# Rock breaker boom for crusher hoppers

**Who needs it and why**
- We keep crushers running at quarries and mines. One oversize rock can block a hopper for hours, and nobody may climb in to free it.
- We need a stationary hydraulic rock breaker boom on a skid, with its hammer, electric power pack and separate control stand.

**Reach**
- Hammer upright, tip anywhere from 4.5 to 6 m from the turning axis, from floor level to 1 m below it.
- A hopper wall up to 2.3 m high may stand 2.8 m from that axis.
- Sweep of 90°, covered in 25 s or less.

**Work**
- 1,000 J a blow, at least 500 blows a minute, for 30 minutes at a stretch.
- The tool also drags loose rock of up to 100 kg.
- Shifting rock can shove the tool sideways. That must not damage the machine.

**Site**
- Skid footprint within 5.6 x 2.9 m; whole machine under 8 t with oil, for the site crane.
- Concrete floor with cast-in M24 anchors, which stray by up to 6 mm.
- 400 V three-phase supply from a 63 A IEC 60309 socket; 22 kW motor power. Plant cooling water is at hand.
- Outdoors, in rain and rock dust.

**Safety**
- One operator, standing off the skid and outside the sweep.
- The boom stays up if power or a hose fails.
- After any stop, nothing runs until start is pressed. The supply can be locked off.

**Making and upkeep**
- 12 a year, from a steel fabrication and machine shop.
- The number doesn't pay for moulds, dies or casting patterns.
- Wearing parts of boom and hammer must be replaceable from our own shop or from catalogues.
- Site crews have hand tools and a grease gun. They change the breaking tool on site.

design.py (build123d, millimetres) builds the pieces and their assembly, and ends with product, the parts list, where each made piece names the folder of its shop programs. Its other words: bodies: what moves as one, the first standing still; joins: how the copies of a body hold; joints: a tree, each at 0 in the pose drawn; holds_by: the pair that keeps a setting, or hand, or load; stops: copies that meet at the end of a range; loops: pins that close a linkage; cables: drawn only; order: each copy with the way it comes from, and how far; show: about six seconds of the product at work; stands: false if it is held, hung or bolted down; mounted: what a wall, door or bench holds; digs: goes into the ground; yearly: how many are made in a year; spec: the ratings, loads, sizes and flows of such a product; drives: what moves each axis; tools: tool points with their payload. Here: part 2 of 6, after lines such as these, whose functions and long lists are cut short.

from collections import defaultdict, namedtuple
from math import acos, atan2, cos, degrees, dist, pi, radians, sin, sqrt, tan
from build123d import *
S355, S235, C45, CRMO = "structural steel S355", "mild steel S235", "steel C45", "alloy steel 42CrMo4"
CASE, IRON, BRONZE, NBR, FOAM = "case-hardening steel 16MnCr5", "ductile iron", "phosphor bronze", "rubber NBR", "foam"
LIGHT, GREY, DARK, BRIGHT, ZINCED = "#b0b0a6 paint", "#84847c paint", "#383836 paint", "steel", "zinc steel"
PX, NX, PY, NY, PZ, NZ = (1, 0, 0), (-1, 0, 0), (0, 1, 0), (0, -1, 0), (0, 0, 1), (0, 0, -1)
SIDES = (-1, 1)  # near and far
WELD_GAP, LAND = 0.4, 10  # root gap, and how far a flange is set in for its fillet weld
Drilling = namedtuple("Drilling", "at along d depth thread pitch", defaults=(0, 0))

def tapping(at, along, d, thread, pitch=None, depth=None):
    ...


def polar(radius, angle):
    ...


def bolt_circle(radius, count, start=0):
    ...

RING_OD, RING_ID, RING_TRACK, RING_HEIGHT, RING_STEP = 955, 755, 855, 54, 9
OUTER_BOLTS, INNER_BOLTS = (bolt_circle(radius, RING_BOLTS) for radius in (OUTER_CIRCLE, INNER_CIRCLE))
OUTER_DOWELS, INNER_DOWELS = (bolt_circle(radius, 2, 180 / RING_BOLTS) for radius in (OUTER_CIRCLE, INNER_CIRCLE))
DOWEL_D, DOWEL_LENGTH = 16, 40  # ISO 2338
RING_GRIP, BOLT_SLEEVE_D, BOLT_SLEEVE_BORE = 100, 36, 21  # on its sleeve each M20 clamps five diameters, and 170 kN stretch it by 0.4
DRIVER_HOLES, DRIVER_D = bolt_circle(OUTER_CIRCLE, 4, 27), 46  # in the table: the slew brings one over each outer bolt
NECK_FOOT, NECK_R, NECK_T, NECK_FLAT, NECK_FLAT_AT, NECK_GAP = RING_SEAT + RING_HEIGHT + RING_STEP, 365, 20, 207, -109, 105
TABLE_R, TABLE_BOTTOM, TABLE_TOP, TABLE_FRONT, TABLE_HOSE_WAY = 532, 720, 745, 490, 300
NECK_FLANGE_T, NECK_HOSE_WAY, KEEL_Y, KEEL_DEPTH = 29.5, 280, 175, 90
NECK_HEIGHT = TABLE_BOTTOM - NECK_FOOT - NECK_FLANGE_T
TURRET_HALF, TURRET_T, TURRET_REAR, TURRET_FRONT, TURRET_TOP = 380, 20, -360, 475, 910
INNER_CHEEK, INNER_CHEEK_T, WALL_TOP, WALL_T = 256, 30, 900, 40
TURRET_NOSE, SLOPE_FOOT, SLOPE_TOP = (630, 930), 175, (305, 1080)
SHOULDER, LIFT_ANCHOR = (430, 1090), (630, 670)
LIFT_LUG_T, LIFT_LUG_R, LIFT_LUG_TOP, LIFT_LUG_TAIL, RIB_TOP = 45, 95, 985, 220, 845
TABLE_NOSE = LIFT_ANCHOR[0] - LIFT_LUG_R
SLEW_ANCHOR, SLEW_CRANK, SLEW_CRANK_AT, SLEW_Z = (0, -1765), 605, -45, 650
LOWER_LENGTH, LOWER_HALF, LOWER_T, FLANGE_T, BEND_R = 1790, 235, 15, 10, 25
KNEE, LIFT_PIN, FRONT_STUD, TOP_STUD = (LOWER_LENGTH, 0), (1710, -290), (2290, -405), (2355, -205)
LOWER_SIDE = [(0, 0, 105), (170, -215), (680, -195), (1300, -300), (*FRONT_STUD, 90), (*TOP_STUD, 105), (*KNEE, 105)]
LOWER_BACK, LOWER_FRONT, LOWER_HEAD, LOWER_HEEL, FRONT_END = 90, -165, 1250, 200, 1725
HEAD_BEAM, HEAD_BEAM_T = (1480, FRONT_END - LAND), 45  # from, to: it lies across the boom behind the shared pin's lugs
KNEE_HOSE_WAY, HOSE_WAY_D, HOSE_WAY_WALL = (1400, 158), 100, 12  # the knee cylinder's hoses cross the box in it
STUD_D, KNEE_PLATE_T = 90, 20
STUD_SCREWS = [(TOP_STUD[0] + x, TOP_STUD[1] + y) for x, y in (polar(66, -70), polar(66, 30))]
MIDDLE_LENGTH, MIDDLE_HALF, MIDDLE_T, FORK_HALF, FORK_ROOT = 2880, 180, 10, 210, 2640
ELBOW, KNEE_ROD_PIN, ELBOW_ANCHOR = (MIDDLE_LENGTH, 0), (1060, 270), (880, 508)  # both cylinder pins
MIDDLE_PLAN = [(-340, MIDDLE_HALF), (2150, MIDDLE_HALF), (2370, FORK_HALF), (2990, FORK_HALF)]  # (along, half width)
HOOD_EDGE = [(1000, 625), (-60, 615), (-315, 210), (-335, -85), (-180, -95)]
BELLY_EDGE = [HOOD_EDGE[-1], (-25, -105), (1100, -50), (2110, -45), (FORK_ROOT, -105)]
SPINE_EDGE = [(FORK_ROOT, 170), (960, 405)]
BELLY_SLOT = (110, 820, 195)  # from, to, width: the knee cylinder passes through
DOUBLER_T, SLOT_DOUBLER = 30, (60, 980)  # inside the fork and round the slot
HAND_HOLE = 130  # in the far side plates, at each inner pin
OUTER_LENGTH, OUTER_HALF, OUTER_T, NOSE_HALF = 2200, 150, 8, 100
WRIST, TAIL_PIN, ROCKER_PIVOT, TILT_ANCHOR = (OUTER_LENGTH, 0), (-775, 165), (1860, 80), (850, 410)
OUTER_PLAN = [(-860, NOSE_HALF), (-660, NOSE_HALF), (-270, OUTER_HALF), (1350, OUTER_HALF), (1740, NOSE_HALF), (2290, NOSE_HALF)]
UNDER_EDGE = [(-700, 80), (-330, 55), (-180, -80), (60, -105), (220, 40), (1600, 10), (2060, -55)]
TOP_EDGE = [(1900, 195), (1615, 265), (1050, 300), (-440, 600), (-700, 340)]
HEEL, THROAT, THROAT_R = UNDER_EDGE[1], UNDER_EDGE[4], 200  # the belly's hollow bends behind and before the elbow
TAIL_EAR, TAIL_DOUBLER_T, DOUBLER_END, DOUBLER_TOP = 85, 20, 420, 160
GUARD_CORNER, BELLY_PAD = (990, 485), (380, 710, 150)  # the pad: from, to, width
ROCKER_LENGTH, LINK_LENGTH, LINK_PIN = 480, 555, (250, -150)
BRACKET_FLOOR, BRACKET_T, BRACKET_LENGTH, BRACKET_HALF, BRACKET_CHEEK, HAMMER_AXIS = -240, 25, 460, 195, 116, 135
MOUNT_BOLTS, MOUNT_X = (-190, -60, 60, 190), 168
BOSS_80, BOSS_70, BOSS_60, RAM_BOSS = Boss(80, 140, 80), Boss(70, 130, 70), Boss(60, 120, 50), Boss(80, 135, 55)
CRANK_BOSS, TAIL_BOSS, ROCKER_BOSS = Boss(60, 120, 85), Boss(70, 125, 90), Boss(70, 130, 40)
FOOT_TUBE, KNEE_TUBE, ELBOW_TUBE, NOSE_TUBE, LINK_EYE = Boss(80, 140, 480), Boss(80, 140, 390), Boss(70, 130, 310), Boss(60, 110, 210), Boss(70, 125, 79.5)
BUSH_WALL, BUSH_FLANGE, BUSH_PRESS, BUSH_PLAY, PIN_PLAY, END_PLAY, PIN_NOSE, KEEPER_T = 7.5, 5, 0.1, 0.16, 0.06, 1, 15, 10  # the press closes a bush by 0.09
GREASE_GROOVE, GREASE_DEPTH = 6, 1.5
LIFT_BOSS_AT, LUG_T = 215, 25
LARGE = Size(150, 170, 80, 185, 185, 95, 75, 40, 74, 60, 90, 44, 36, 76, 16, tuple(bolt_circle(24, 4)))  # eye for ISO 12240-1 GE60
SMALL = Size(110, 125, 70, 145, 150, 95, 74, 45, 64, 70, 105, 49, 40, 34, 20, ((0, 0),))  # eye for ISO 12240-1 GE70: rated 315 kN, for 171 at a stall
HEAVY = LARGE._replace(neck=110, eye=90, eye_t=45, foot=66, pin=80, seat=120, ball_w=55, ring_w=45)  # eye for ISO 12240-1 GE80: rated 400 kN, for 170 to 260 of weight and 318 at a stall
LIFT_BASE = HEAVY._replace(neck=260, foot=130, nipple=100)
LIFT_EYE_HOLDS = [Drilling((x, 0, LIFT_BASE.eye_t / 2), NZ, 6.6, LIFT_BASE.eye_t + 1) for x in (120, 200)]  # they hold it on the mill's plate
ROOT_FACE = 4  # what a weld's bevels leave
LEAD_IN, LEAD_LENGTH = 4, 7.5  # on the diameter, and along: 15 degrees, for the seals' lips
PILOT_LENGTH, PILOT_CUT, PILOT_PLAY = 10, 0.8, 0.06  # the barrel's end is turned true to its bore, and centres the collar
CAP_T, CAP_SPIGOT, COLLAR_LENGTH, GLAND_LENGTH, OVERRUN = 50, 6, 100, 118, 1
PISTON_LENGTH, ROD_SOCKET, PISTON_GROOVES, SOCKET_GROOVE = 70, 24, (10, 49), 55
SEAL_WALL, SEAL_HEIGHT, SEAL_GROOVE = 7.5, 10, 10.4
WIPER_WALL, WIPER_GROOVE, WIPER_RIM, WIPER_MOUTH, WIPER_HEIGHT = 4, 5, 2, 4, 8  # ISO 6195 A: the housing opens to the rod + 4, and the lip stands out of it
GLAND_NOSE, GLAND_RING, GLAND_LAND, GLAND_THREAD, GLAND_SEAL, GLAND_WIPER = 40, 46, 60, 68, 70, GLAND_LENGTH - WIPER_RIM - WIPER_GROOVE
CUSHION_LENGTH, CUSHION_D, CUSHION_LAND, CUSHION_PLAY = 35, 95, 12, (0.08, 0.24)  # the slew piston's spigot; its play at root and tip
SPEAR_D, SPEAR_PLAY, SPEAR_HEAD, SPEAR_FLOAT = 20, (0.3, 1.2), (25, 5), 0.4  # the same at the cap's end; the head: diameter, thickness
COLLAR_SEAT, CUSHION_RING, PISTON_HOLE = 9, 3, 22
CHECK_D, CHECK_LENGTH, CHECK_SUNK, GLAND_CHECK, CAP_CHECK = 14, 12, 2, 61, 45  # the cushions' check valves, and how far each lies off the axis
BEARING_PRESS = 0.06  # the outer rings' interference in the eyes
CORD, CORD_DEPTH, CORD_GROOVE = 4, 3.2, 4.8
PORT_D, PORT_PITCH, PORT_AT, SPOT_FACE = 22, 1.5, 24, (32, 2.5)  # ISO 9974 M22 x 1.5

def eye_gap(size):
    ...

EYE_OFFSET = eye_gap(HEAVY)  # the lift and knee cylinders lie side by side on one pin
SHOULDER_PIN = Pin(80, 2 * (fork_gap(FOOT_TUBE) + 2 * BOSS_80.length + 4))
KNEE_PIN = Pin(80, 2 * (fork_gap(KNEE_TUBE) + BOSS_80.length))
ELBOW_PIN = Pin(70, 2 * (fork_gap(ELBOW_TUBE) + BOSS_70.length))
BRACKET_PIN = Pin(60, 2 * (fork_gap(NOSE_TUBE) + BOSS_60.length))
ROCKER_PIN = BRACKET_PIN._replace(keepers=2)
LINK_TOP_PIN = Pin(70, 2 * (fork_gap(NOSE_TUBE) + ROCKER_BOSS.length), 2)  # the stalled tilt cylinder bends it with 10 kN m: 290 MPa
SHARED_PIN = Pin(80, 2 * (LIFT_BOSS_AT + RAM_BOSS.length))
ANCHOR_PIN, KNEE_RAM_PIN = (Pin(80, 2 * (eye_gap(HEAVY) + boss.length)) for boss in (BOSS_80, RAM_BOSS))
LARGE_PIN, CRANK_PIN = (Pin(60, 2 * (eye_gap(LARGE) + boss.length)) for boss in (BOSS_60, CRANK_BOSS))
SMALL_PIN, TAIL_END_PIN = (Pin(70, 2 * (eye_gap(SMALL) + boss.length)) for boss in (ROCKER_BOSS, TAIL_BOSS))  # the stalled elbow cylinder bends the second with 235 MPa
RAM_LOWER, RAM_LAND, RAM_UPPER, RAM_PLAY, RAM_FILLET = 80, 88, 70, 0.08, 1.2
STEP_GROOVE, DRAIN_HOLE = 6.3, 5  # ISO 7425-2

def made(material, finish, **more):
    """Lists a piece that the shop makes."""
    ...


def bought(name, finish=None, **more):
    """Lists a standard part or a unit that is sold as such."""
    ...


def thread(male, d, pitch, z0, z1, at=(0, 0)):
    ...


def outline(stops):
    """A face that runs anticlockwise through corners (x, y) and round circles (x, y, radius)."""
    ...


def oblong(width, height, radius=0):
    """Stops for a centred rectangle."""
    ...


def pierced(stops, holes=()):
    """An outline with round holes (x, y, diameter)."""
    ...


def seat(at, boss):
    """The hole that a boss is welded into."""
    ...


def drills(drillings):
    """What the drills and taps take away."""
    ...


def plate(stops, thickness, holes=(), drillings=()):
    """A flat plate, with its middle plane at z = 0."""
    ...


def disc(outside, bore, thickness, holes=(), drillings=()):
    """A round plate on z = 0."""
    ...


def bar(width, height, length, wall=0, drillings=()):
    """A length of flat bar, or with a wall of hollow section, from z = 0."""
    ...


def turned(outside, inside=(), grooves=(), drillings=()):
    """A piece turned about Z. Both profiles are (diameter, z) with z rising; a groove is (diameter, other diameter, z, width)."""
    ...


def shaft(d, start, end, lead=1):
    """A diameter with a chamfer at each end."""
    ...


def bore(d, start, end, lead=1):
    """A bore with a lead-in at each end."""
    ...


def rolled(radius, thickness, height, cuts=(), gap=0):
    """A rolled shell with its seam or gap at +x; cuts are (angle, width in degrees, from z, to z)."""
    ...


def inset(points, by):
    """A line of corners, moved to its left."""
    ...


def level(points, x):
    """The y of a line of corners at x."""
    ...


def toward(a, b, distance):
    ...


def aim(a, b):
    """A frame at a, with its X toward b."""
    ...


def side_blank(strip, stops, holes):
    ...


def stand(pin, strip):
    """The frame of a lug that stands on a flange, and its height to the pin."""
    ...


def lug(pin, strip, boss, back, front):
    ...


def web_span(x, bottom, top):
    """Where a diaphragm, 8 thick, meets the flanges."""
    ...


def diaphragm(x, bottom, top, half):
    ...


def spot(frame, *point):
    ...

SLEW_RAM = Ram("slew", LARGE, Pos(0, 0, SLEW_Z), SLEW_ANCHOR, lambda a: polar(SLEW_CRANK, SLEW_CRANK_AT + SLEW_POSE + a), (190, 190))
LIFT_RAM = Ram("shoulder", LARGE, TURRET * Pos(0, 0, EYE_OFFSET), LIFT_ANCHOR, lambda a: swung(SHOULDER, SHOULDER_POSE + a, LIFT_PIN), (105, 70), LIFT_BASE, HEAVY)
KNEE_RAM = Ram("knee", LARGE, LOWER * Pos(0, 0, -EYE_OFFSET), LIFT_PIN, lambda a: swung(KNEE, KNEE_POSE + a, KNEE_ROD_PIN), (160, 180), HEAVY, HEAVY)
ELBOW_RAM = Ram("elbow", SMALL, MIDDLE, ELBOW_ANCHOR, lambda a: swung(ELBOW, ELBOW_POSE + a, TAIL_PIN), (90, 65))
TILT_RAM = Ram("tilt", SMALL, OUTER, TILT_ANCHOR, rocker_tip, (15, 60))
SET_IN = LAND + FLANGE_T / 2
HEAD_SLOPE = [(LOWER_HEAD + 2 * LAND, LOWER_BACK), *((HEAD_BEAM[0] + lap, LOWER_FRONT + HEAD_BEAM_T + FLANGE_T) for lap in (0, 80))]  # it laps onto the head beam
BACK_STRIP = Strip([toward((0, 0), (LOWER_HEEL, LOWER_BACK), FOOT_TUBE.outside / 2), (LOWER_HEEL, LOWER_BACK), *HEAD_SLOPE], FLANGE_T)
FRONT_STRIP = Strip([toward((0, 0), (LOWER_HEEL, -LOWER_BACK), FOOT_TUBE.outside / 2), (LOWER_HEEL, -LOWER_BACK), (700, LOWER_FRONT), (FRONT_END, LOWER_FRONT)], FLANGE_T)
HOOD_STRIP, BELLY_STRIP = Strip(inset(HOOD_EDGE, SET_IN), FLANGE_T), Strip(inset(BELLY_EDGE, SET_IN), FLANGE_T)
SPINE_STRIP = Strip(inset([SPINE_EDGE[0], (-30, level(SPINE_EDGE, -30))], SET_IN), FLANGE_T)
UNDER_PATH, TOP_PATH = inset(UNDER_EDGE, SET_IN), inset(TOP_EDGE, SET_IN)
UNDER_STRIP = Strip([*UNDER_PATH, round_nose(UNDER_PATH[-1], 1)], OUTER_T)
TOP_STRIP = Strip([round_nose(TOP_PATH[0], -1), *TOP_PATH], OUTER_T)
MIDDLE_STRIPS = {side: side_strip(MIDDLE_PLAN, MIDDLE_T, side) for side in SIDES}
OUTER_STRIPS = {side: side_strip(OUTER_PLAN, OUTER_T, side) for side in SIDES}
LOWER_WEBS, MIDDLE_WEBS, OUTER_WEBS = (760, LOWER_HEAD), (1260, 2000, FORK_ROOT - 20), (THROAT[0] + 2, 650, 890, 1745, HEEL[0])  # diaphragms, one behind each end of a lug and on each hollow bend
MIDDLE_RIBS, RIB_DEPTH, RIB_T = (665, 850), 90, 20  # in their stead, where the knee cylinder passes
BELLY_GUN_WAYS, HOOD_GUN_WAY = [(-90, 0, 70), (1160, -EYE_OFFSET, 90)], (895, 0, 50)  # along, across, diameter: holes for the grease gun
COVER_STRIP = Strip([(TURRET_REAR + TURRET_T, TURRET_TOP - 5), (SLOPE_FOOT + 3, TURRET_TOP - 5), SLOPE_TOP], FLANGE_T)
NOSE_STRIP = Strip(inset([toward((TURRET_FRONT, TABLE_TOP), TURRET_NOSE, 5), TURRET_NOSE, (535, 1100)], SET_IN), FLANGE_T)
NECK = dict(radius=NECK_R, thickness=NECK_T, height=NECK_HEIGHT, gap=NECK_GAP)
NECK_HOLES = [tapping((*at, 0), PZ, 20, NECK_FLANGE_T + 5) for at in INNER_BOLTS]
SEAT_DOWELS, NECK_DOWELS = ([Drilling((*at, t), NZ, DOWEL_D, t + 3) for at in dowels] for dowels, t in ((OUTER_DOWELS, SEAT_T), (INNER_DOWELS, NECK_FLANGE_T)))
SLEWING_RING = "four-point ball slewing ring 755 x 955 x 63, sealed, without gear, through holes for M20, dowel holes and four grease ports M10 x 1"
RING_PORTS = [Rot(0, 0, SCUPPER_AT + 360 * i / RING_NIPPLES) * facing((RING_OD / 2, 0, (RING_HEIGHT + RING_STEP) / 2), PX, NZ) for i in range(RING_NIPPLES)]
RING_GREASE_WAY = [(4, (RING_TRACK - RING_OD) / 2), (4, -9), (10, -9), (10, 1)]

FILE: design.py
def slewing_ring(inner):
    with BuildPart() as part:
        with BuildSketch(Plane.XZ):
            with Locations((RING_ID / 2, RING_STEP) if inner else (RING_TRACK / 2 + 0.1, 0)):
                Rectangle((RING_OD - RING_TRACK) / 2 - 0.1, RING_HEIGHT, align=Align.MIN)
            with Locations(Pos(RING_TRACK / 2, (RING_HEIGHT + RING_STEP) / 2) * Rot(0, 0, 180)):  # the row of balls
                Circle(12.5 if inner else 12.7, mode=Mode.ADD if inner else Mode.SUBTRACT)
        revolve(axis=Axis.Z)
        with Locations(INNER_BOLTS if inner else OUTER_BOLTS):
            Hole(11)
        with Locations(INNER_DOWELS if inner else OUTER_DOWELS):
            Hole(DOWEL_D / 2)
        if not inner:
            for port in RING_PORTS:
                add(port * turned(RING_GREASE_WAY), mode=Mode.SUBTRACT)
    return part.part


@bought(SLEWING_RING, "blackened steel", material="steel", grams=53000,
        threads=[{"male": False, "d": 10, "pitch": 1, "from": spot(port), "to": spot(port, 0, 0, -9)} for port in RING_PORTS])
def make_slewing_outer_ring():
    return slewing_ring(False)


@bought(SLEWING_RING, "blackened steel", material="steel", grams=50000)
def make_slewing_inner_ring():
    return slewing_ring(True)


BOLT_SLEEVE = (shaft(BOLT_SLEEVE_D, 0, RING_GRIP - RING_HEIGHT, 0.5), bore(BOLT_SLEEVE_BORE, 0, RING_GRIP - RING_HEIGHT))


@made(CRMO, "blackened steel")
def make_bolt_sleeve():
    """Hardened: it takes the head's pressure, and bears on the ring with 290 MPa."""
    return turned(*BOLT_SLEEVE)


@made(S355, DARK)
def make_neck_flange():
    return disc(RING_TRACK + 10, NECK_HOSE_WAY, NECK_FLANGE_T, drillings=NECK_HOLES + NECK_DOWELS)


@made(S355, DARK)
def make_neck_keel():
    """Two lie under the flange, inside the ring, and carry the bolts behind the neck's flat wall."""
    half = int(sqrt(NECK_R ** 2 - KEEL_Y ** 2))
    return plate([(-half, 0), (-half, -KEEL_DEPTH / 2), (70 - half, -KEEL_DEPTH), (half - 70, -KEEL_DEPTH), (half, -KEEL_DEPTH / 2), (half, 0)], LUG_T)


@made(S355, DARK)
def make_neck_shell():
    return rolled(**NECK)


@made(S355, DARK)
def make_neck_wall():
    return plate(oblong(int(2 * sqrt((NECK_R - NECK_T) ** 2 - NECK_FLAT ** 2)), NECK_HEIGHT), NECK_T)


CRANK = Rot(0, 0, SLEW_CRANK_AT) * Pos(SLEW_CRANK, 0)


@made(S355, LIGHT)
def make_turntable():
    half = TURRET_HALF + LAND
    with BuildPart() as part:
        with BuildSketch():
            Circle(TABLE_R)
            Rectangle(2 * half, TABLE_FRONT, align=(Align.CENTER, Align.MIN))
            with Locations((EYE_OFFSET, 0)):  # the lift lugs butt on this tongue
                Rectangle(2 * (eye_gap(HEAVY) + LIFT_LUG_T + 3 * LAND), TABLE_NOSE, align=(Align.CENTER, Align.MIN))
            add(CRANK * outline([(-150, -170), (0, 0, 80), (45, 178), (-150, 220)]))
            with Locations(CRANK):
                Circle((CRANK_BOSS.outside + WELD_GAP) / 2, mode=Mode.SUBTRACT)
            Circle(TABLE_HOSE_WAY / 2, mode=Mode.SUBTRACT)
            with Locations(DRIVER_HOLES):
                Circle(DRIVER_D / 2, mode=Mode.SUBTRACT)
        extrude(amount=TABLE_TOP - TABLE_BOTTOM)
    return part.part


CRANK_LUG_T, CRANK_WEB, CRANK_WEB_AT = 45, (95, 70), (-24, 121)
CRANK_LUG_Z = SLEW_Z - eye_gap(LARGE) - 20 - CRANK_LUG_T / 2


@made(S355, GREY)
def make_crank_lug():
    return plate([(0, 0, 78), (36, 164), (-80, 164)], CRANK_LUG_T, [seat((0, 0), CRANK_BOSS)])


@made(S355, GREY)
def make_crank_web():
    return bar(*CRANK_WEB, TABLE_BOTTOM - LUG_T - CRANK_LUG_Z - CRANK_LUG_T / 2)


@made(S355, DARK)
def make_crank_doubler():
    """Under the table's ear, from the crank's fork in to the neck."""
    with BuildPart() as part:
        with BuildSketch():
            add(pierced([(-270, -40), (-150, -120), (0, 0, 72), (36, 166), (-290, 166)], [seat((0, 0), CRANK_BOSS)]))
            with Locations((-SLEW_CRANK, 0)):
                Circle(NECK_R, mode=Mode.SUBTRACT)
        extrude(amount=LUG_T)
    return part.part


CHEEK_FRONT = [(TURRET_FRONT, TABLE_TOP), TURRET_NOSE, (*SHOULDER, 100)]


@made(S355, LIGHT)
def make_turret_cheek():
    return plate([(TURRET_REAR, TABLE_TOP), *CHEEK_FRONT, (SLOPE_FOOT, TURRET_TOP), (TURRET_REAR, TURRET_TOP)], TURRET_T, [seat(SHOULDER, BOSS_80)])


@made(S355, LIGHT)
def make_inner_cheek():
    rear = TURRET_REAR + TURRET_T
    return plate([(rear, TABLE_TOP), *CHEEK_FRONT, (224, WALL_TOP + 21), (175, WALL_TOP - 5), (rear, TABLE_TOP + 45)], INNER_CHEEK_T, [seat(SHOULDER, BOSS_80)])


@made(S355, LIGHT)
def make_turret_back():
    return plate(oblong(2 * (TURRET_HALF - TURRET_T), TURRET_TOP - TABLE_TOP), TURRET_T)


def turret_cover_blank():
    with BuildSketch() as blank:
        add(COVER_STRIP.plain(2 * (TURRET_HALF - TURRET_T)))
        with Locations((230, 0)):
            RectangleRounded(420, 660, 120, mode=Mode.SUBTRACT)
    return blank.sketch


@made(S355, LIGHT)
def make_turret_cover():
    return COVER_STRIP.fold(turret_cover_blank())


def turret_nose_blank():
    return NOSE_STRIP.plain(TURRET_HALF - TURRET_T - INNER_CHEEK - INNER_CHEEK_T)


@made(S355, LIGHT)
def make_turret_nose():
    return NOSE_STRIP.fold(turret_nose_blank())


@made(S355, LIGHT)
def make_turret_front():
    return plate(oblong(2 * INNER_CHEEK, WALL_TOP - TABLE_TOP), WALL_T)


@made(S355, LIGHT)
def make_turret_rib():
    """Holds the lift lugs' tails down."""
    return plate(oblong(2 * INNER_CHEEK, RIB_TOP - TABLE_TOP), WALL_T)


@made(S355, LIGHT)
def make_lift_lug():
    """One plate from the pin to the rib: it butts on the table's edge and straddles the front wall.
    The lift cylinder's 318 kN give 105 MPa in the two throats, 45 x 230."""
    wall = [(TURRET_FRONT - WALL_T, TABLE_TOP), (TURRET_FRONT - WALL_T, WALL_TOP), (TURRET_FRONT, WALL_TOP), (TURRET_FRONT, TABLE_TOP)]
    back = [(635, 810, 70), (560, LIFT_LUG_TOP), (410, LIFT_LUG_TOP), (LIFT_LUG_TAIL, RIB_TOP - LAND)]
    stops = [(LIFT_LUG_TAIL, TABLE_TOP), *wall, (TABLE_NOSE, TABLE_TOP), (*LIFT_ANCHOR, LIFT_LUG_R), *back]
    return plate(stops, LIFT_LUG_T, [seat(LIFT_ANCHOR, BOSS_80)])


@made(S355, GREY)
def make_table_gusset():
    return plate([(385, TABLE_BOTTOM), (385, 575), (TABLE_FRONT - 5, 680), (TABLE_FRONT - 5, TABLE_BOTTOM)], TURRET_T)


# ======== Lower boom

STUD_SCREW_HOLES = [tapping((*at, LOWER_T / 2), NZ, 12, LOWER_T + 4) for at in STUD_SCREWS]
STUD_PLATE_HOLES = [Drilling((*at, KNEE_PLATE_T / 2), NZ, 13.5, KNEE_PLATE_T + 1) for at in STUD_SCREWS]


@made(S355, LIGHT)
def make_lower_side():
    studs = [(*at, STUD_D + WELD_GAP) for at in (FRONT_STUD, TOP_STUD)]
    return plate(LOWER_SIDE, LOWER_T, [seat((0, 0), FOOT_TUBE), seat(KNEE, BOSS_80), seat(LIFT_PIN, RAM_BOSS), *studs], STUD_SCREW_HOLES)


SLOPE_ANGLE = -aim(*HEAD_SLOPE[:2]).orientation.Z
HOSE_WAY_FOOT = LOWER_FRONT - SET_IN
HOSE_WAY_LENGTH = round(level(HEAD_SLOPE, KNEE_HOSE_WAY[0]) + SET_IN - HOSE_WAY_FOOT)


def lower_back_blank():
    """Past the last diaphragm the flange slopes down under the middle boom's tail, and closes the box up to the head beam."""
    radius, slope = HOSE_WAY_D / 2 + 2 * WELD_GAP, radians(SLOPE_ANGLE)
    with BuildSketch() as blank:
        add(BACK_STRIP.plain(2 * (LOWER_HALF - LOWER_T)))
        with Locations((BACK_STRIP.at(KNEE_HOSE_WAY[0]), KNEE_HOSE_WAY[1])):
            Ellipse(radius / cos(slope) + FLANGE_T / 2 * tan(slope), radius, mode=Mode.SUBTRACT)
    return blank.sketch


@made(S355, LIGHT)
def make_lower_back():
    return BACK_STRIP.fold(lower_back_blank())


def lower_front_blank():
    return FRONT_STRIP.plain(2 * (LOWER_HALF - LOWER_T), [(FRONT_STRIP.at(KNEE_HOSE_WAY[0]), KNEE_HOSE_WAY[1], HOSE_WAY_D + WELD_GAP)])


@made(S355, LIGHT)
def make_lower_front():
    return FRONT_STRIP.fold(lower_front_blank())


@made(S355, LIGHT)
def make_lower_diaphragm():
    return diaphragm(LOWER_HEAD, FRONT_STRIP, BACK_STRIP, LOWER_HALF - LOWER_T)


@made(S355, LIGHT)
def make_hose_sleeve():
    """It keeps the box shut, and stiffens the holes in both flanges. Its inner edges are dressed round for the hoses"""
    with BuildPart() as part:
        add(disc(HOSE_WAY_D, HOSE_WAY_D - 2 * HOSE_WAY_WALL, HOSE_WAY_LENGTH + HOSE_WAY_D))
        split(bisect_by=Plane(Pos(0, 0, HOSE_WAY_LENGTH) * Rot(0, SLOPE_ANGLE, 0)), keep=Keep.BOTTOM)
    return part.part


@made(S355, LIGHT)
def make_head_beam():
    """Leads the lugs' load into both cheeks, and ends the box. At the relief valve the shared pin sees 230 MPa and the welds 150; a full sideways push gives the cheeks 185."""
    return plate(oblong(HEAD_BEAM[1] - HEAD_BEAM[0], 2 * (LOWER_HALF - LOWER_T)), HEAD_BEAM_T)


@made(S355, LIGHT)
def make_lower_lug():
    """It spans from the head beam to the diaphragm."""
    height, tail = stand(LIFT_PIN, FRONT_STRIP)[1], LIFT_PIN[0] - LOWER_HEAD + LAND
    return plate([(0, -height), (tail, -height), (tail, 15 - height), (0, 0, HEAVY.eye)], LUG_T, [seat((0, 0), RAM_BOSS)])


@made(S355, LIGHT)
def make_knee_plate():
    return plate([(*KNEE, 95), (*FRONT_STUD, 80)], KNEE_PLATE_T, [seat(KNEE, BOSS_80), (*FRONT_STUD, STUD_D + WELD_GAP)])


@made(S355, LIGHT)
def make_stud_plate():
    return plate([(*TOP_STUD, 86), (*toward(TOP_STUD, FRONT_STUD, 75), 45)], KNEE_PLATE_T, [(*TOP_STUD, STUD_D + WELD_GAP)], STUD_PLATE_HOLES)


CHEEK_STUD = shaft(STUD_D, 0, LOWER_T + KNEE_PLATE_T + 20, 3)


@made(S355, LIGHT)
def make_cheek_stud():
    """It ties a doubler to its cheek and is no pivot."""
    return turned(CHEEK_STUD)


@made(S355, LIGHT)
def make_foot_doubler():
    return plate([(130, -60), (185, -200), (680, -182), (735, -125)], 8)


@made(S355, LIGHT)
def make_lifting_eye():
    return plate([(-60, 0), (60, 0), (45, 90, 40)], 15, [(45, 90, 40)])


@made(S235, "#dcdcd4 paint")
def make_name_plate():
    return plate(oblong(410, 150, 8), 3)


# ======== Middle boom

def middle_side_blank(side):
    stops = [*HOOD_EDGE[:-1], *BELLY_EDGE[1:], (*ELBOW, 105), *SPINE_EDGE]
    hand_holes = [(x - 12, y, HAND_HOLE) for x, y in (KNEE_ROD_PIN, ELBOW_ANCHOR) if side > 0]
    return side_blank(MIDDLE_STRIPS[side], stops, [seat((0, 0), KNEE_TUBE), seat(ELBOW, BOSS_70), *hand_holes])


@made(S355, LIGHT)
def make_middle_near_side():
    return MIDDLE_STRIPS[-1].fold(middle_side_blank(-1))


@made(S355, LIGHT)
def make_middle_far_side():
    return MIDDLE_STRIPS[1].fold(middle_side_blank(1))


def middle_top_blank():
    return SPINE_STRIP.between(MIDDLE_PLAN, MIDDLE_T)


@made(S355, LIGHT)
def make_middle_top():
    return SPINE_STRIP.fold(middle_top_blank())


def slotted(sketch):
    start, end = (BELLY_STRIP.at(x) for x in BELLY_SLOT[:2])
    with BuildSketch() as blank:
        add(sketch)
        with Locations(((start + end) / 2, -EYE_OFFSET)):
            RectangleRounded(end - start, BELLY_SLOT[2], 90, mode=Mode.SUBTRACT)
    return blank.sketch


def middle_belly_blank():
    with BuildSketch() as blank:
        add(slotted(BELLY_STRIP.between(MIDDLE_PLAN, MIDDLE_T)))
        for x, z, d in BELLY_GUN_WAYS:
            with Locations((BELLY_STRIP.at(x), z)):
                Circle(d / 2, mode=Mode.SUBTRACT)
    return blank.sketch


@made(S355, LIGHT)
def make_slot_doubler():
    (start, end), half = (BELLY_STRIP.at(x) for x in SLOT_DOUBLER), MIDDLE_HALF - MIDDLE_T
    with BuildPart() as part:
        extrude(slotted(outline([(start, -half), (end, -half), (end, half), (start, half)])), amount=DOUBLER_T)
    return part.part


def between_flanges(bottom, top, start, end, *nose):
    """Stops for a doubler that lies inside a side plate, from flange to flange."""
    low, high = ([(x, web_span(x, bottom, top)[i]) for x in (start, end)] for i in (0, 1))
    return [*low, *nose, *reversed(high)]


@made(S355, LIGHT)
def make_fork_doubler():
    return plate(between_flanges(BELLY_STRIP, SPINE_STRIP, MIDDLE_PLAN[2][0] + LAND, FORK_ROOT + LAND, (*ELBOW, 95)), DOUBLER_T, [seat(ELBOW, BOSS_70)])


@made(S355, LIGHT)
def make_middle_belly():
    return BELLY_STRIP.fold(middle_belly_blank())


def hood_blank():
    return HOOD_STRIP.plain(2 * (MIDDLE_HALF - MIDDLE_T), [(HOOD_EDGE[0][0] - HOOD_GUN_WAY[0], *HOOD_GUN_WAY[1:])])


@made(S355, LIGHT)
def make_hood():
    return HOOD_STRIP.fold(hood_blank())


@made(S355, LIGHT)
def make_middle_rear_diaphragm():
    return diaphragm(MIDDLE_WEBS[0], BELLY_STRIP, SPINE_STRIP, MIDDLE_HALF - MIDDLE_T)


@made(S355, LIGHT)
def make_middle_front_diaphragm():
    return diaphragm(MIDDLE_WEBS[1], BELLY_STRIP, SPINE_STRIP, MIDDLE_HALF - MIDDLE_T)


@made(S355, LIGHT)
def make_fork_diaphragm():
    return diaphragm(MIDDLE_WEBS[2], BELLY_STRIP, SPINE_STRIP, FORK_HALF - MIDDLE_T - DOUBLER_T)


@made(S355, GREY)
def make_hood_gusset():
    return plate([(0, 0), (215, 0), (55, 120), (0, 45)], MIDDLE_T)


def under_spine(x):
    return level(inset(SPINE_STRIP.path, FLANGE_T / 2), x)


def rib_frame(x):
    """A rib stands square under the top flange."""
    return aim((x, under_spine(x)), (x + 1, under_spine(x + 1)))


@made(S355, LIGHT)
def make_middle_rib():
    return plate(oblong(2 * (MIDDLE_HALF - MIDDLE_T), RIB_DEPTH), RIB_T)

@made(S355, LIGHT)
def make_knee_lug():
    """It spans from a rib to the diaphragm, which lead its load into the side plates."""
    rib, end = rib_frame(MIDDLE_RIBS[1]), MIDDLE_WEBS[0] - 4
    stops = [*(spot(rib, RIB_T / 2, y)[:2] for y in (0, LAND - RIB_DEPTH)), (*KNEE_ROD_PIN, 96), (end, under_spine(end) - 140), (end, under_spine(end))]
    return plate([(x - KNEE_ROD_PIN[0], y - KNEE_ROD_PIN[1], *radius) for x, y, *radius in stops], LUG_T, [seat((0, 0), RAM_BOSS)])


@made(S355, LIGHT)
def make_elbow_lug():
    return lug(ELBOW_ANCHOR, SPINE_STRIP, ROCKER_BOSS, 220, 84)


# ======== Outer arm, linkage and bracket

def outer_side_blank(side):
    strip = OUTER_STRIPS[side]
    stops = [(*TAIL_PIN, TAIL_EAR), *UNDER_EDGE[1:-1], (*WRIST, 80), *TOP_EDGE[:3], GUARD_CORNER, TOP_EDGE[3]]
    holes = [seat(TAIL_PIN, TAIL_BOSS), seat((0, 0), ELBOW_TUBE), seat(ROCKER_PIVOT, NOSE_TUBE), seat(WRIST, NOSE_TUBE)]
    with BuildSketch() as blank:
        add(side_blank(strip, stops, holes + [(TILT_ANCHOR[0] - 12, TILT_ANCHOR[1], HAND_HOLE - 10)] * (side > 0)))
        fillet([blank.vertices().sort_by_distance((strip.at(x), y))[0] for x, y in (HEEL, THROAT)], THROAT_R)
    return blank.sketch


@made(S355, LIGHT)
def make_outer_near_side():
    return OUTER_STRIPS[-1].fold(outer_side_blank(-1))


@made(S355, LIGHT)
def make_outer_far_side():
    return OUTER_STRIPS[1].fold(outer_side_blank(1))


def outer_top_blank():
    return TOP_STRIP.between(OUTER_PLAN, OUTER_T)


@made(S355, LIGHT)
def make_outer_top():
    return TOP_STRIP.fold(outer_top_blank())


def outer_belly_blank():
    with BuildSketch() as blank:
        add(UNDER_STRIP.between(OUTER_PLAN, OUTER_T))
        SlotOverall(330, 80, mode=Mode.SUBTRACT)  # clears the elbow rod when the arm is folded
        with Locations([(UNDER_STRIP.at(x), 0) for x in (0, ROCKER_PIVOT[0])]):
            Circle(22, mode=Mode.SUBTRACT)  # for the grease gun
    return blank.sketch


@made(S355, LIGHT)
def make_outer_belly():
    return UNDER_STRIP.fold(outer_belly_blank())


@made(S355, LIGHT)
def make_outer_rear_diaphragm():
    """It stands on the belly's bend and takes the flange's turning force; its foot fits between the elbow doublers."""
    low, high = web_span(OUTER_WEBS[0], UNDER_STRIP, TOP_STRIP)
    half, top, step = OUTER_HALF - OUTER_T, (high - low) / 2, DOUBLER_TOP - (low + high) / 2
    edge = [(half - OUTER_T, -top), (half - OUTER_T, step), (half, step), (half, top)]
    return plate([*edge, *((-z, y) for z, y in reversed(edge))], OUTER_T, [(0, 0, 20)])  # with a vent


@made(S355, LIGHT)
def make_tilt_diaphragm():
    return diaphragm(OUTER_WEBS[1], UNDER_STRIP, TOP_STRIP, OUTER_HALF - OUTER_T)


@made(S355, LIGHT)
def make_outer_front_diaphragm():
    return diaphragm(OUTER_WEBS[2], UNDER_STRIP, TOP_STRIP, OUTER_HALF - OUTER_T)


@made(S355, LIGHT)
def make_nose_diaphragm():
    return diaphragm(OUTER_WEBS[3], UNDER_STRIP, TOP_STRIP, NOSE_HALF - OUTER_T)


@made(S355, LIGHT)
def make_tail_diaphragm():
    x = OUTER_WEBS[4]
    return diaphragm(x, UNDER_STRIP, TOP_STRIP, round(level(OUTER_PLAN, x - OUTER_T / 2) - OUTER_T - WELD_GAP / 2, 1))


@made(S355, LIGHT)
def make_nose_doubler():
    stops = between_flanges(UNDER_STRIP, TOP_STRIP, OUTER_PLAN[4][0] + LAND, WRIST[0] - 30)
    return plate(stops, OUTER_T, [seat(ROCKER_PIVOT, NOSE_TUBE), seat(WRIST, NOSE_TUBE)])


@made(S355, LIGHT)
def make_elbow_doubler():
    """It is welded to the belly right through the throat, and tapers out beyond."""
    foot, corner, onward = inset(UNDER_PATH, OUTER_T / 2)[3:6]
    stops = [(0, 0, 78), toward(corner, foot, 170), corner, toward(corner, onward, 110), (DOUBLER_END, DOUBLER_TOP - 20, 20), (0, DOUBLER_TOP)]
    with BuildPart() as part:
        with BuildSketch() as blank:
            add(pierced(stops, [seat((0, 0), ELBOW_TUBE)]))
            fillet(blank.vertices().sort_by_distance(corner)[0], BEND_R + OUTER_T)
        extrude(amount=OUTER_T / 2, both=True)
    return part.part


@made(S355, LIGHT)
def make_tail_doubler():
    """With the side plate it holds a tail boss over 28 mm."""
    end = OUTER_PLAN[1][0] - LAND
    stops = [(*TAIL_PIN, TAIL_EAR - LAND), (end, TAIL_PIN[1] - 50), (end, TAIL_PIN[1] + TAIL_EAR - LAND)]
    return plate(stops, TAIL_DOUBLER_T, [seat(TAIL_PIN, TAIL_BOSS)])


@made(S355, LIGHT)
def make_tilt_lug():
    return lug(TILT_ANCHOR, TOP_STRIP, ROCKER_BOSS, 200, 84)


@made(S355, GREY)
def make_belly_pad():
    start, end, width = BELLY_PAD
    return plate(oblong(end - start, width, 10), OUTER_T)


@made(S355, LIGHT)
def make_rocker():
    stops = [(0, 0, 76), (ROCKER_LENGTH * 0.4, -90), (ROCKER_LENGTH, 0, 85), (ROCKER_LENGTH * 0.4, 90)]
    return plate(stops, 20, [seat((0, 0), BOSS_60), seat((ROCKER_LENGTH, 0), ROCKER_BOSS)])


@made(S355, LIGHT)
def make_link_plate():
    return plate([(0, 0, 80), (LINK_LENGTH, 0, 68)], 20, [seat((0, 0), LINK_EYE), seat((LINK_LENGTH, 0), NOSE_TUBE)])


MOUNT_HOLES = [tapping((side * MOUNT_X, y, -BRACKET_T / 2), PZ, 20, BRACKET_T + 5) for side in SIDES for y in MOUNT_BOLTS]


@made(S355, LIGHT)
def make_bracket_base():
    return plate(oblong(2 * BRACKET_HALF, BRACKET_LENGTH, 15), BRACKET_T, drillings=MOUNT_HOLES)


@made(S355, LIGHT)
def make_bracket_cheek():
    stops = [(-82, BRACKET_FLOOR), (350, BRACKET_FLOOR), (*LINK_PIN, 82), (190, 95, 35), (55, 100, 35), (0, 0, 85)]
    return plate(stops, 20, [seat((0, 0), BOSS_60), seat(LINK_PIN, BOSS_60)])


@made(S355, LIGHT)
def make_bracket_back():
    return plate(oblong(2 * BRACKET_CHEEK, 130), 12)


# ======== Bosses, bushes, pins and keepers

def keeper_holes(d):
    """The screw in the boss, then the two in the pin."""
    return [(-d / 2 - 15, 0), (0, 12 - d / 2), (0, d / 2 - 12)]


def boss_holes(boss):
    return [tapping((*keeper_holes(boss.bore)[0], boss.length), NZ, 10, 19)]


def pin_boss(boss):
    return turned(shaft(boss.outside, 0, boss.length, 2), bore(boss.bore, 0, boss.length), drillings=boss_holes(boss))


@made(S355, LIGHT)
def make_boss_80():
    return pin_boss(BOSS_80)


@made(S355, LIGHT)
def make_boss_70():
    return pin_boss(BOSS_70)


@made(S355, LIGHT)
def make_boss_60():
    return pin_boss(BOSS_60)


@made(S355, LIGHT)
def make_ram_boss():
    return pin_boss(RAM_BOSS)


@made(S355, GREY)
def make_crank_boss():
    return pin_boss(CRANK_BOSS)


@made(S355, LIGHT)
def make_tail_boss():
    return pin_boss(TAIL_BOSS)


@made(S355, LIGHT)
def make_rocker_boss():
    """The anchor lugs of the elbow and tilt cylinders take it too."""
    return pin_boss(ROCKER_BOSS)


def bush_seat(tube):
    """The seat at a pivot tube's upper end, one pin diameter deep; the chamber between the seats holds grease."""
    d, end = tube.bore + 2 * BUSH_WALL, tube.length / 2
    return [(tube.bore + 5, end - tube.bore - 2), (d, end - tube.bore - 2), (d, end - 1), (d + 2, end)]


def grease_holes(tube, z=0):
    return [tapping((tube.outside / 2, 0, z), NX, 10, 9, 1, (tube.outside - tube.bore) / 2)]


def pivot_tube(tube):
    upper = bush_seat(tube)
    return turned(shaft(tube.outside, -tube.length / 2, tube.length / 2), [*((d, -z) for d, z in reversed(upper)), *upper], drillings=grease_holes(tube))


@made(S355, LIGHT)
def make_foot_tube():
    return pivot_tube(FOOT_TUBE)


@made(S355, LIGHT)
def make_knee_tube():
    return pivot_tube(KNEE_TUBE)


@made(S355, LIGHT)
def make_elbow_tube():
    return pivot_tube(ELBOW_TUBE)


@made(S355, LIGHT)
def make_nose_tube():
    return pivot_tube(NOSE_TUBE)


LINK_EYE_HOLES = grease_holes(LINK_EYE, (LINK_EYE.length - LINK_EYE.bore) / 2)  # over its bush's groove


@made(S355, LIGHT)
def make_link_eye():
    end = LINK_EYE.length / 2
    return turned(shaft(LINK_EYE.outside, -end, end, 2), bore(LINK_EYE.bore + 2 * BUSH_WALL, -end, end), drillings=LINK_EYE_HOLES)


def bush_features(d):
    """A flanged bush; the flange, on z = 0, is the thrust washer. A hole joins the grease grooves in its bore and round its outside."""
    fit, running, groove = d + 2 * BUSH_WALL + BUSH_PRESS, d + BUSH_PLAY, (-(d + GREASE_GROOVE) / 2, GREASE_GROOVE)
    return dict(outside=[(fit - 1.5, -d), (fit, 3 - d), (fit, 0), (d + 45, 0), (d + 45, BUSH_FLANGE)], inside=bore(running, -d, BUSH_FLANGE),
                grooves=[(fit, fit - 2 * GREASE_DEPTH, *groove), (running, running + 2 * GREASE_DEPTH, *groove)],
                drillings=[Drilling((fit / 2 - GREASE_DEPTH, 0, -d / 2), NX, GREASE_GROOVE - 1, BUSH_WALL)])


@made(BRONZE, "bronze")
def make_bush_80():
    return turned(**bush_features(80))


@made(BRONZE, "bronze")
def make_bush_70():
    return turned(**bush_features(70))


@made(BRONZE, "bronze")
def make_bush_60():
    return turned(**bush_features(60))


def pin_profile(pin):
    return shaft(pin.d - PIN_PLAY, -pin.grip / 2 - (PIN_NOSE if pin.keepers == 1 else 0), pin.grip / 2, 2)


def pin_holes(pin):
    return [tapping((*at, end * pin.grip / 2), (0, 0, -end), 10, 19) for end in (1, -1)[:pin.keepers] for at in keeper_holes(pin.d)[1:]]


def pivot_pin(pin):
    return turned(pin_profile(pin), drillings=pin_holes(pin))


@made(CRMO, BRIGHT)
def make_shoulder_pin():
    return pivot_pin(SHOULDER_PIN)


@made(CRMO, BRIGHT)
def make_knee_pin():
    return pivot_pin(KNEE_PIN)


@made(CRMO, BRIGHT)
def make_elbow_pin():
    return pivot_pin(ELBOW_PIN)


@made(CRMO, BRIGHT)
def make_bracket_pin():
    return pivot_pin(BRACKET_PIN)


@made(CRMO, BRIGHT)
def make_rocker_pin():
    return pivot_pin(ROCKER_PIN)


@made(CRMO, BRIGHT)
def make_link_top_pin():
    return pivot_pin(LINK_TOP_PIN)


@made(CRMO, BRIGHT)
def make_shared_pin():
    return pivot_pin(SHARED_PIN)


@made(CRMO, BRIGHT)
def make_anchor_pin():
    return pivot_pin(ANCHOR_PIN)


@made(CRMO, BRIGHT)
def make_knee_ram_pin():
    return pivot_pin(KNEE_RAM_PIN)


@made(CRMO, BRIGHT)
def make_large_pin():
    return pivot_pin(LARGE_PIN)


@made(CRMO, BRIGHT)
def make_crank_pin():
    return pivot_pin(CRANK_PIN)


@made(CRMO, BRIGHT)
def make_small_pin():
    return pivot_pin(SMALL_PIN)


@made(CRMO, BRIGHT)
def make_tail_end_pin():
    return pivot_pin(TAIL_END_PIN)


def keeper(d):
    """The teardrop plate that ties a pin to its boss."""
    holes = keeper_holes(d)
    return plate([(*holes[0], 16), (0, 0, d / 2 + 6)], KEEPER_T, [(*at, 11) for at in holes])


@made(S355, LIGHT)
def make_keeper_80():
    return keeper(80)


@made(S355, LIGHT)
def make_keeper_70():
    return keeper(70)


@made(S355, LIGHT)
def make_keeper_60():
    return keeper(60)


# ======== Cylinders

def eye_holes(size):
    return [tapping((*polar(size.eye, size.nipple), 0), (*polar(-1, size.nipple), 0), 10, 9, 1, size.eye - size.seat / 2 + 1)]


def eye_plate(size):
    return plate([(0, 0, size.eye), (size.neck, -size.foot / 2), (size.neck, size.foot / 2)], size.eye_t, [(0, 0, size.seat - BEARING_PRESS)], eye_holes(size))


def eye(size, drillings=()):
    """Its foot is bevelled from both sides and welded right through: 80 MPa when a large cylinder pulls with 227 kN."""
    neck, half, bevel = size.neck, size.eye_t / 2, (size.eye_t - ROOT_FACE) / 2
    with BuildPart() as part:
        add(eye_plate(size))
        with BuildSketch(Plane.XZ):
            Polygon((neck - bevel, half), (neck, half - bevel), (neck, half), align=None)
            mirror(about=Plane.XZ)
        extrude(amount=size.eye, both=True, mode=Mode.SUBTRACT)
        for cut in drills(drillings):
            add(cut, mode=Mode.SUBTRACT)
    return part.part


@made(S355, LIGHT)
def make_large_eye():
    return eye(LARGE)


@made(S355, LIGHT)
def make_lift_eye():
    return eye(LIFT_BASE, LIFT_EYE_HOLDS)


@made(S355, LIGHT)
def make_small_eye():
    return eye(SMALL)


@made(S355, LIGHT)
def make_heavy_eye():
    return eye(HEAVY)


def spherical_ring(size, inner):
    ball = 0.44 * size.seat
    with BuildPart() as part:
        if inner:
            Sphere(ball - 0.05)
            Cylinder(ball + 1, size.ball_w, mode=Mode.INTERSECT)
            Hole(size.pin / 2)
        else:
            Cylinder(size.seat / 2, size.ring_w)
            Sphere(ball, mode=Mode.SUBTRACT)
    return part.part


@bought("spherical plain bearing GE60 ES-2RS", BRIGHT, material="bearing steel", grams=560)
def make_large_bearing_ring():
    return spherical_ring(LARGE, False)


@bought("spherical plain bearing GE60 ES-2RS", BRIGHT, material="bearing steel", grams=500)
def make_large_bearing_ball():
    return spherical_ring(LARGE, True)


@bought("spherical plain bearing GE70 ES-2RS", BRIGHT, material="bearing steel", grams=820)
def make_small_bearing_ring():
    return spherical_ring(SMALL, False)


@bought("spherical plain bearing GE70 ES-2RS", BRIGHT, material="bearing steel", grams=730)
def make_small_bearing_ball():
    return spherical_ring(SMALL, True)


@bought("spherical plain bearing GE80 ES-2RS", BRIGHT, material="bearing steel", grams=1220)
def make_heavy_bearing_ring():
    return spherical_ring(HEAVY, False)


@bought("spherical plain bearing GE80 ES-2RS", BRIGHT, material="bearing steel", grams=1080)
def make_heavy_bearing_ball():
    return spherical_ring(HEAVY, True)


def cap_profile(size):
    """Its shoulder is bevelled for a weld through the barrel's wall, which the spigot backs."""
    top, root = CAP_T + CAP_SPIGOT, size.bore + ROOT_FACE
    bevel = [(size.outside, CAP_T - (size.outside - root) / 2), (root, CAP_T)]
    return [*shaft(size.outside, 0, CAP_T, 4)[:2], *bevel, (size.bore - 0.4, CAP_T), (size.bore - 0.4, top - 1), (size.bore - 2.4, top)]


def cap_holes(size):
    return [tapping((size.outside / 2, 0, PORT_AT), NX, PORT_D, 19, PORT_PITCH, size.outside / 2 + 12), Drilling((0, 0, CAP_T + CAP_SPIGOT), NZ, 16, CAP_T + CAP_SPIGOT - PORT_AT)]


def ported(outside, inside=(), grooves=(), drillings=()):
    """A turned piece whose first drilling is a port, with a flat round it for the valve's seal."""
    with BuildPart() as part:
        add(turned(outside, inside, grooves, drillings))
        with BuildSketch(Plane(drillings[0].at, z_dir=drillings[0].along)):
            Circle(SPOT_FACE[0] / 2)
        extrude(amount=SPOT_FACE[1], both=True, mode=Mode.SUBTRACT)
    return part.part


@made(S355, LIGHT)
def make_large_cap():
    return ported(cap_profile(LARGE), drillings=cap_holes(LARGE))


@made(S355, LIGHT)
def make_small_cap():
    return ported(cap_profile(SMALL), drillings=cap_holes(SMALL))


def barrel_profiles(ram):
    """Honed H8 cylinder tube, with a pilot and a lead-in at the collar."""
    d, honed, top = ram.size.outside, ram.size.bore, ram.barrel
    mouth = PILOT_CUT if ram is ELBOW_RAM else LEAD_IN  # the longest is only eased, and the cone in its collar closes the lips
    pilot, shoulder = d - PILOT_CUT, top - PILOT_LENGTH - 1
    return [(d, 0), (d, shoulder - 1), (pilot, shoulder), (pilot, top)], [(honed, 0), (honed, top - LEAD_LENGTH), (honed + mouth, top)]


def barrel(ram):
    return turned(*barrel_profiles(ram))


@made(S355, LIGHT)
def make_slew_barrel():
    return barrel(SLEW_RAM)


@made(S355, LIGHT)
def make_lift_barrel():
    return barrel(LIFT_RAM)


@made(S355, LIGHT)
def make_knee_barrel():
    return barrel(KNEE_RAM)


@made(S355, LIGHT)
def make_elbow_barrel():
    return barrel(ELBOW_RAM)


@made(S355, LIGHT)
def make_tilt_barrel():
    return barrel(TILT_RAM)


def gland_thread(size, male):
    return thread(male, size.bore + 8, 2, GLAND_THREAD, COLLAR_LENGTH - 4 * male)


def collar_features(size):
    land, screw, socket = size.bore + 2, size.bore + 8, size.outside - PILOT_CUT + PILOT_PLAY
    return dict(outside=shaft(size.collar, -PILOT_LENGTH, COLLAR_LENGTH),
                inside=[*bore(socket, -PILOT_LENGTH, 0)[:2], (socket, 0), (size.bore, 0), (size.bore, COLLAR_SEAT), (land, COLLAR_SEAT + LEAD_LENGTH / 2),
                        (land, GLAND_LAND - 3), (land + 2, GLAND_LAND), (screw, GLAND_LAND), (screw, COLLAR_LENGTH)],
                grooves=[(land, screw + 1, GLAND_LAND, GLAND_THREAD - GLAND_LAND)],
                drillings=[tapping((size.collar / 2, 0, PORT_AT), NX, PORT_D, (size.collar - land) / 2 + 5, PORT_PITCH)])


@made(S355, LIGHT, threads=[gland_thread(LARGE, False)])
def make_large_collar():
    return ported(**collar_features(LARGE))


@made(S355, LIGHT, threads=[gland_thread(SMALL, False)])
def make_small_collar():
    return ported(**collar_features(SMALL))


def gland_features(size):
    nose, land, screw = size.bore - 16, size.bore + 1.9, size.bore + 8
    outside = [(nose - 2, 0), (nose, 1), (nose, GLAND_NOSE), (land - 2, GLAND_NOSE), (land, GLAND_NOSE + 2), (land, GLAND_THREAD), (screw - 3, GLAND_THREAD),
               (screw, GLAND_THREAD + 1.5), (screw, COLLAR_LENGTH), *shaft(size.flange, COLLAR_LENGTH, GLAND_LENGTH, 2)]
    grooves = [(land + 1, size.bore + 2 - 2 * CORD_DEPTH, GLAND_RING, CORD_GROOVE), (screw + 1, screw - 3, COLLAR_LENGTH - 4, 4),
               (size.rod, size.rod + 2 * SEAL_WALL, GLAND_SEAL, SEAL_GROOVE), (size.rod, size.rod + 2 * WIPER_WALL, GLAND_WIPER, WIPER_GROOVE)]
    spanner = [Drilling((*at, GLAND_LENGTH), NZ, 10, 10) for at in bolt_circle(size.flange / 2 - 18, 4)]
    guide, mouth = size.rod + 0.1, size.rod + WIPER_MOUTH
    inside = [*bore(guide, 0, GLAND_WIPER)[:2], (guide, GLAND_WIPER), (mouth, GLAND_WIPER), (mouth, GLAND_LENGTH)]
    return dict(outside=outside, inside=inside, grooves=grooves, drillings=spanner)


@made(IRON, "blackened steel", threads=[gland_thread(LARGE, True)])
def make_large_gland():
    return turned(**gland_features(LARGE))


@made(IRON, "blackened steel", threads=[gland_thread(SMALL, True)])
def make_small_gland():
    return turned(**gland_features(SMALL))


PISTON_WEB = (22, PISTON_LENGTH - ROD_SOCKET)  # between the screw's head and the rod's end


def piston_features(size):
    socket = size.rod + 0.06
    inside = [(size.pocket, 0), (size.pocket, PISTON_WEB[0]), (PISTON_HOLE, PISTON_WEB[0]), (PISTON_HOLE, PISTON_WEB[1]), (socket, PISTON_WEB[1]), (socket, PISTON_LENGTH - 1), (socket + 2, PISTON_LENGTH)]
    grooves = [*((size.bore, size.bore - 2 * SEAL_WALL, z, SEAL_GROOVE) for z in PISTON_GROOVES), (size.rod, size.rod + 2 * CORD_DEPTH, SOCKET_GROOVE, CORD_GROOVE)]
    screws = [Drilling((*at, PISTON_WEB[0]), PZ, size.screw + 1.5, PISTON_WEB[1] - PISTON_WEB[0] + 1) for at in size.screws if any(at)]
    return dict(outside=shaft(size.bore - 0.25, 0, PISTON_LENGTH), inside=inside, grooves=grooves, drillings=screws)


@made(IRON, BRIGHT)
def make_large_piston():
    return turned(**piston_features(LARGE))


@made(IRON, BRIGHT)
def make_small_piston():
    return turned(**piston_features(SMALL))


# The slew cylinder is cushioned at both ends. Over the last 35 mm a taper closes the oil's way out, and a check valve lets the oil back in.
SPEAR_HOLE = Drilling((0, 0, CAP_T + CAP_SPIGOT), NZ, SPEAR_D, CUSHION_LENGTH + 2)
SLEW_CAP_HOLES = [cap_holes(LARGE)[0], SPEAR_HOLE, tapping((CAP_CHECK, 0, CAP_T + CAP_SPIGOT), NZ, CHECK_D, 17, 1.5, CAP_T + CAP_SPIGOT - PORT_AT)]


@made(S355, LIGHT)
def make_slew_cap():
    return ported(cap_profile(LARGE), drillings=SLEW_CAP_HOLES)


def slew_gland_features():
    """Its nose seals in the collar, so the oil must leave by the cushion bore, the gallery behind it and four cross holes."""
    plain, nose, waist, gallery, stop = gland_features(LARGE), LARGE.bore - 0.1, LARGE.bore - 8, CUSHION_D + 6, CUSHION_D + 12
    floor, guide = CUSHION_LENGTH + 3, plain["inside"][1][0]
    outside = [(stop, 0), (stop, 1), (nose, 1), (nose, GLAND_NOSE), *plain["outside"][4:]]
    inside = [*bore(CUSHION_D, 0, floor)[:2], (CUSHION_D, floor), (guide, floor), *plain["inside"][2:]]
    grooves = [(nose + 1, LARGE.bore - 2 * CORD_DEPTH, CUSHION_RING, CORD_GROOVE), (nose + 1, waist, CUSHION_LAND, floor - CUSHION_LAND),
               (CUSHION_D - 1, gallery, CUSHION_LAND, floor - CUSHION_LAND - 1), *plain["grooves"]]
    cross = [Drilling((*polar(waist / 2, a), PORT_AT), (*polar(-1, a), 0), 12, (waist - CUSHION_D) / 2) for a in range(0, 360, 90)]
    return dict(outside=outside, inside=inside, grooves=grooves, drillings=[*plain["drillings"], *cross, tapping((GLAND_CHECK, 0, 1), PZ, CHECK_D, 16, 1.5, PORT_AT - 1)])


@made(IRON, "blackened steel", threads=[gland_thread(LARGE, True)])
def make_slew_gland():
    return turned(**slew_gland_features())


def slew_piston_features():
    plain, top, (root, tip) = piston_features(LARGE), PISTON_LENGTH + CUSHION_LENGTH, (CUSHION_D - play for play in CUSHION_PLAY)
    recess, floor = SPEAR_HEAD[0] + 1, PISTON_WEB[1] - SPEAR_HEAD[1] - 0.2
    spigot = [(root, PISTON_LENGTH), (root, PISTON_LENGTH + CUSHION_LAND), (tip, top - 2), (tip - 2, top)]
    inside = [*plain["inside"][:3], (PISTON_HOLE, floor), (recess, floor), (recess, PISTON_WEB[1]), plain["inside"][4], *bore(plain["inside"][4][0], 0, top)[2:]]
    return {**plain, "outside": plain["outside"] + spigot, "inside": inside}


@made(IRON, BRIGHT)
def make_slew_piston():
    """Its spigot slows the outstretched boom from 47 mm/s and 880 J to 12 mm/s and 55 J with warm oil, at 190 bar. The post sees 100 kN at the most."""
    return turned(**slew_piston_features())


SPEAR_NECK = PISTON_WEB[1] - SPEAR_HEAD[1]
SPEAR = [(SPEAR_D - 5, -CUSHION_LENGTH), (SPEAR_D - SPEAR_PLAY[1], 3 - CUSHION_LENGTH), (SPEAR_D - SPEAR_PLAY[0], -CUSHION_LAND), (SPEAR_D - SPEAR_PLAY[0], PISTON_WEB[0] - 1),
         (PISTON_HOLE - SPEAR_FLOAT, PISTON_WEB[0]), (PISTON_HOLE - SPEAR_FLOAT, SPEAR_NECK), (SPEAR_HEAD[0], SPEAR_NECK), (SPEAR_HEAD[0], PISTON_WEB[1])]


@made(C45, BRIGHT)
def make_cushion_spear():
    """Its head is shut in between piston and rod, and floats enough for the tip to find the cap's hole."""
    return turned(SPEAR)


@bought("screw-in check valve M14 x 1.5, 500 bar, 30 l/min", BRIGHT, material="steel", grams=10, threads=[thread(True, CHECK_D, 1.5, 0, -CHECK_LENGTH)])
def make_cushion_check():
    with BuildPart() as part:
        revolve(shank(CHECK_D, CHECK_LENGTH), Axis.Z)
        with BuildSketch():
            RegularPolygon(4, 6, major_radius=False)
        extrude(amount=-4, mode=Mode.SUBTRACT)
        Hole(3.5)
    return part.part


def rod_holes(size):
    return [tapping((*at, 0), PZ, size.screw, 32) for at in size.screws]


def rod_profile(ram):
    """The gland's seals and the piston's O-ring go on over the lead-in."""
    return [(ram.size.rod - LEAD_IN, 0), (ram.size.rod, LEAD_LENGTH), (ram.size.rod, ram.rod)]


def piston_rod(ram):
    return turned(rod_profile(ram), drillings=rod_holes(ram.size))


@made(C45, "chrome")
def make_slew_rod():
    return piston_rod(SLEW_RAM)


@made(C45, "chrome")
def make_lift_rod():
    return piston_rod(LIFT_RAM)


@made(C45, "chrome")
def make_knee_rod():
    return piston_rod(KNEE_RAM)


@made(C45, "chrome")
def make_elbow_rod():
    return piston_rod(ELBOW_RAM)


@made(C45, "chrome")
def make_tilt_rod():
    return piston_rod(TILT_RAM)


def u_cup(d, wall=SEAL_WALL, height=SEAL_HEIGHT):
    """A lip seal, open toward +z; its lips flare into the faces that they press on."""
    outside, flare = d + 2 * wall, 0.14 * wall
    return turned([(outside, 0), (outside, height / 2), (outside + flare, height), (d + 1.4 * wall, height), (d + wall, height / 2)],
                  [(d, 0), (d, height / 2), (d - flare, height), (d + 0.6 * wall, height)])


def wiper(d):
    """Its foot snaps into the groove; its lip, toward +z, presses on the rod."""
    foot = d + 2 * WIPER_WALL
    return turned([(foot, 0), (foot, WIPER_GROOVE), (d + WIPER_MOUTH, WIPER_GROOVE), (d + 1, WIPER_HEIGHT)], [(d + 1, 0), (d + 1, WIPER_GROOVE), (d - 0.6, WIPER_HEIGHT)])


def o_ring(d, cord=CORD):
    with BuildPart() as part:
        Torus((d + cord) / 2, cord / 2)
    return part.part


URETHANE = dict(finish="blue plastic", material="polyurethane rubber 93 shore A")


@bought("hydraulic piston seal 135 x 150 x 10, polyurethane u-cup, 400 bar", grams=32, **URETHANE)
def make_seal_135():
    return u_cup(LARGE.bore - 2 * SEAL_WALL)


@bought("hydraulic piston seal 95 x 110 x 10, polyurethane u-cup, 400 bar", grams=23, **URETHANE)
def make_seal_95():
    return u_cup(SMALL.bore - 2 * SEAL_WALL)


@bought("hydraulic rod seal 80 x 95 x 10, polyurethane u-cup, 400 bar", grams=20, **URETHANE)
def make_seal_80():
    return u_cup(LARGE.rod)


@bought("hydraulic rod seal 70 x 85 x 10, polyurethane u-cup, 400 bar", grams=18, **URETHANE)
def make_seal_70():
    return u_cup(RAM_UPPER)


@bought("rod wiper 80 x 88 x 5/8, polyurethane", grams=7, **URETHANE)
def make_wiper_80():
    return wiper(LARGE.rod)


@bought("rod wiper 70 x 78 x 5/8, polyurethane", grams=6, **URETHANE)
def make_wiper_70():
    return wiper(SMALL.rod)


def step_seal(d):
    outside, height = d + 2 * SEAL_WALL, STEP_GROOVE
    return turned([(outside - 4, 0), (outside + 1.4, 2.5), (outside + 1.4, height - 2.5), (outside - 4, height)], [(d + 1, 0), (d - 0.6, height - 2), (d + 2, height - 2), (d + 2, height)])


PTFE = dict(finish="brown plastic", material="PTFE on rubber NBR")


@bought("hydraulic step seal 80 x 95 x 6.3, bronze-filled PTFE with O-ring, 15 m/s, 400 bar", grams=24, **PTFE)
def make_step_seal_80():
    return step_seal(RAM_LOWER)


@bought("hydraulic step seal 70 x 85 x 6.3, bronze-filled PTFE with O-ring, 15 m/s, 400 bar", grams=21, **PTFE)
def make_step_seal_70():
    return step_seal(RAM_UPPER)


@bought("gas seal for hydraulic breakers 70 x 85 x 6.3, PTFE with X-ring, 10 m/s, 100 bar", grams=21, **PTFE)
def make_gas_seal():
    return step_seal(RAM_UPPER)


@bought("ORING 145x4")
def make_o_ring_145():
    return o_ring(145)


@bought("ORING 143x4")
def make_o_ring_143():
    return o_ring(143)
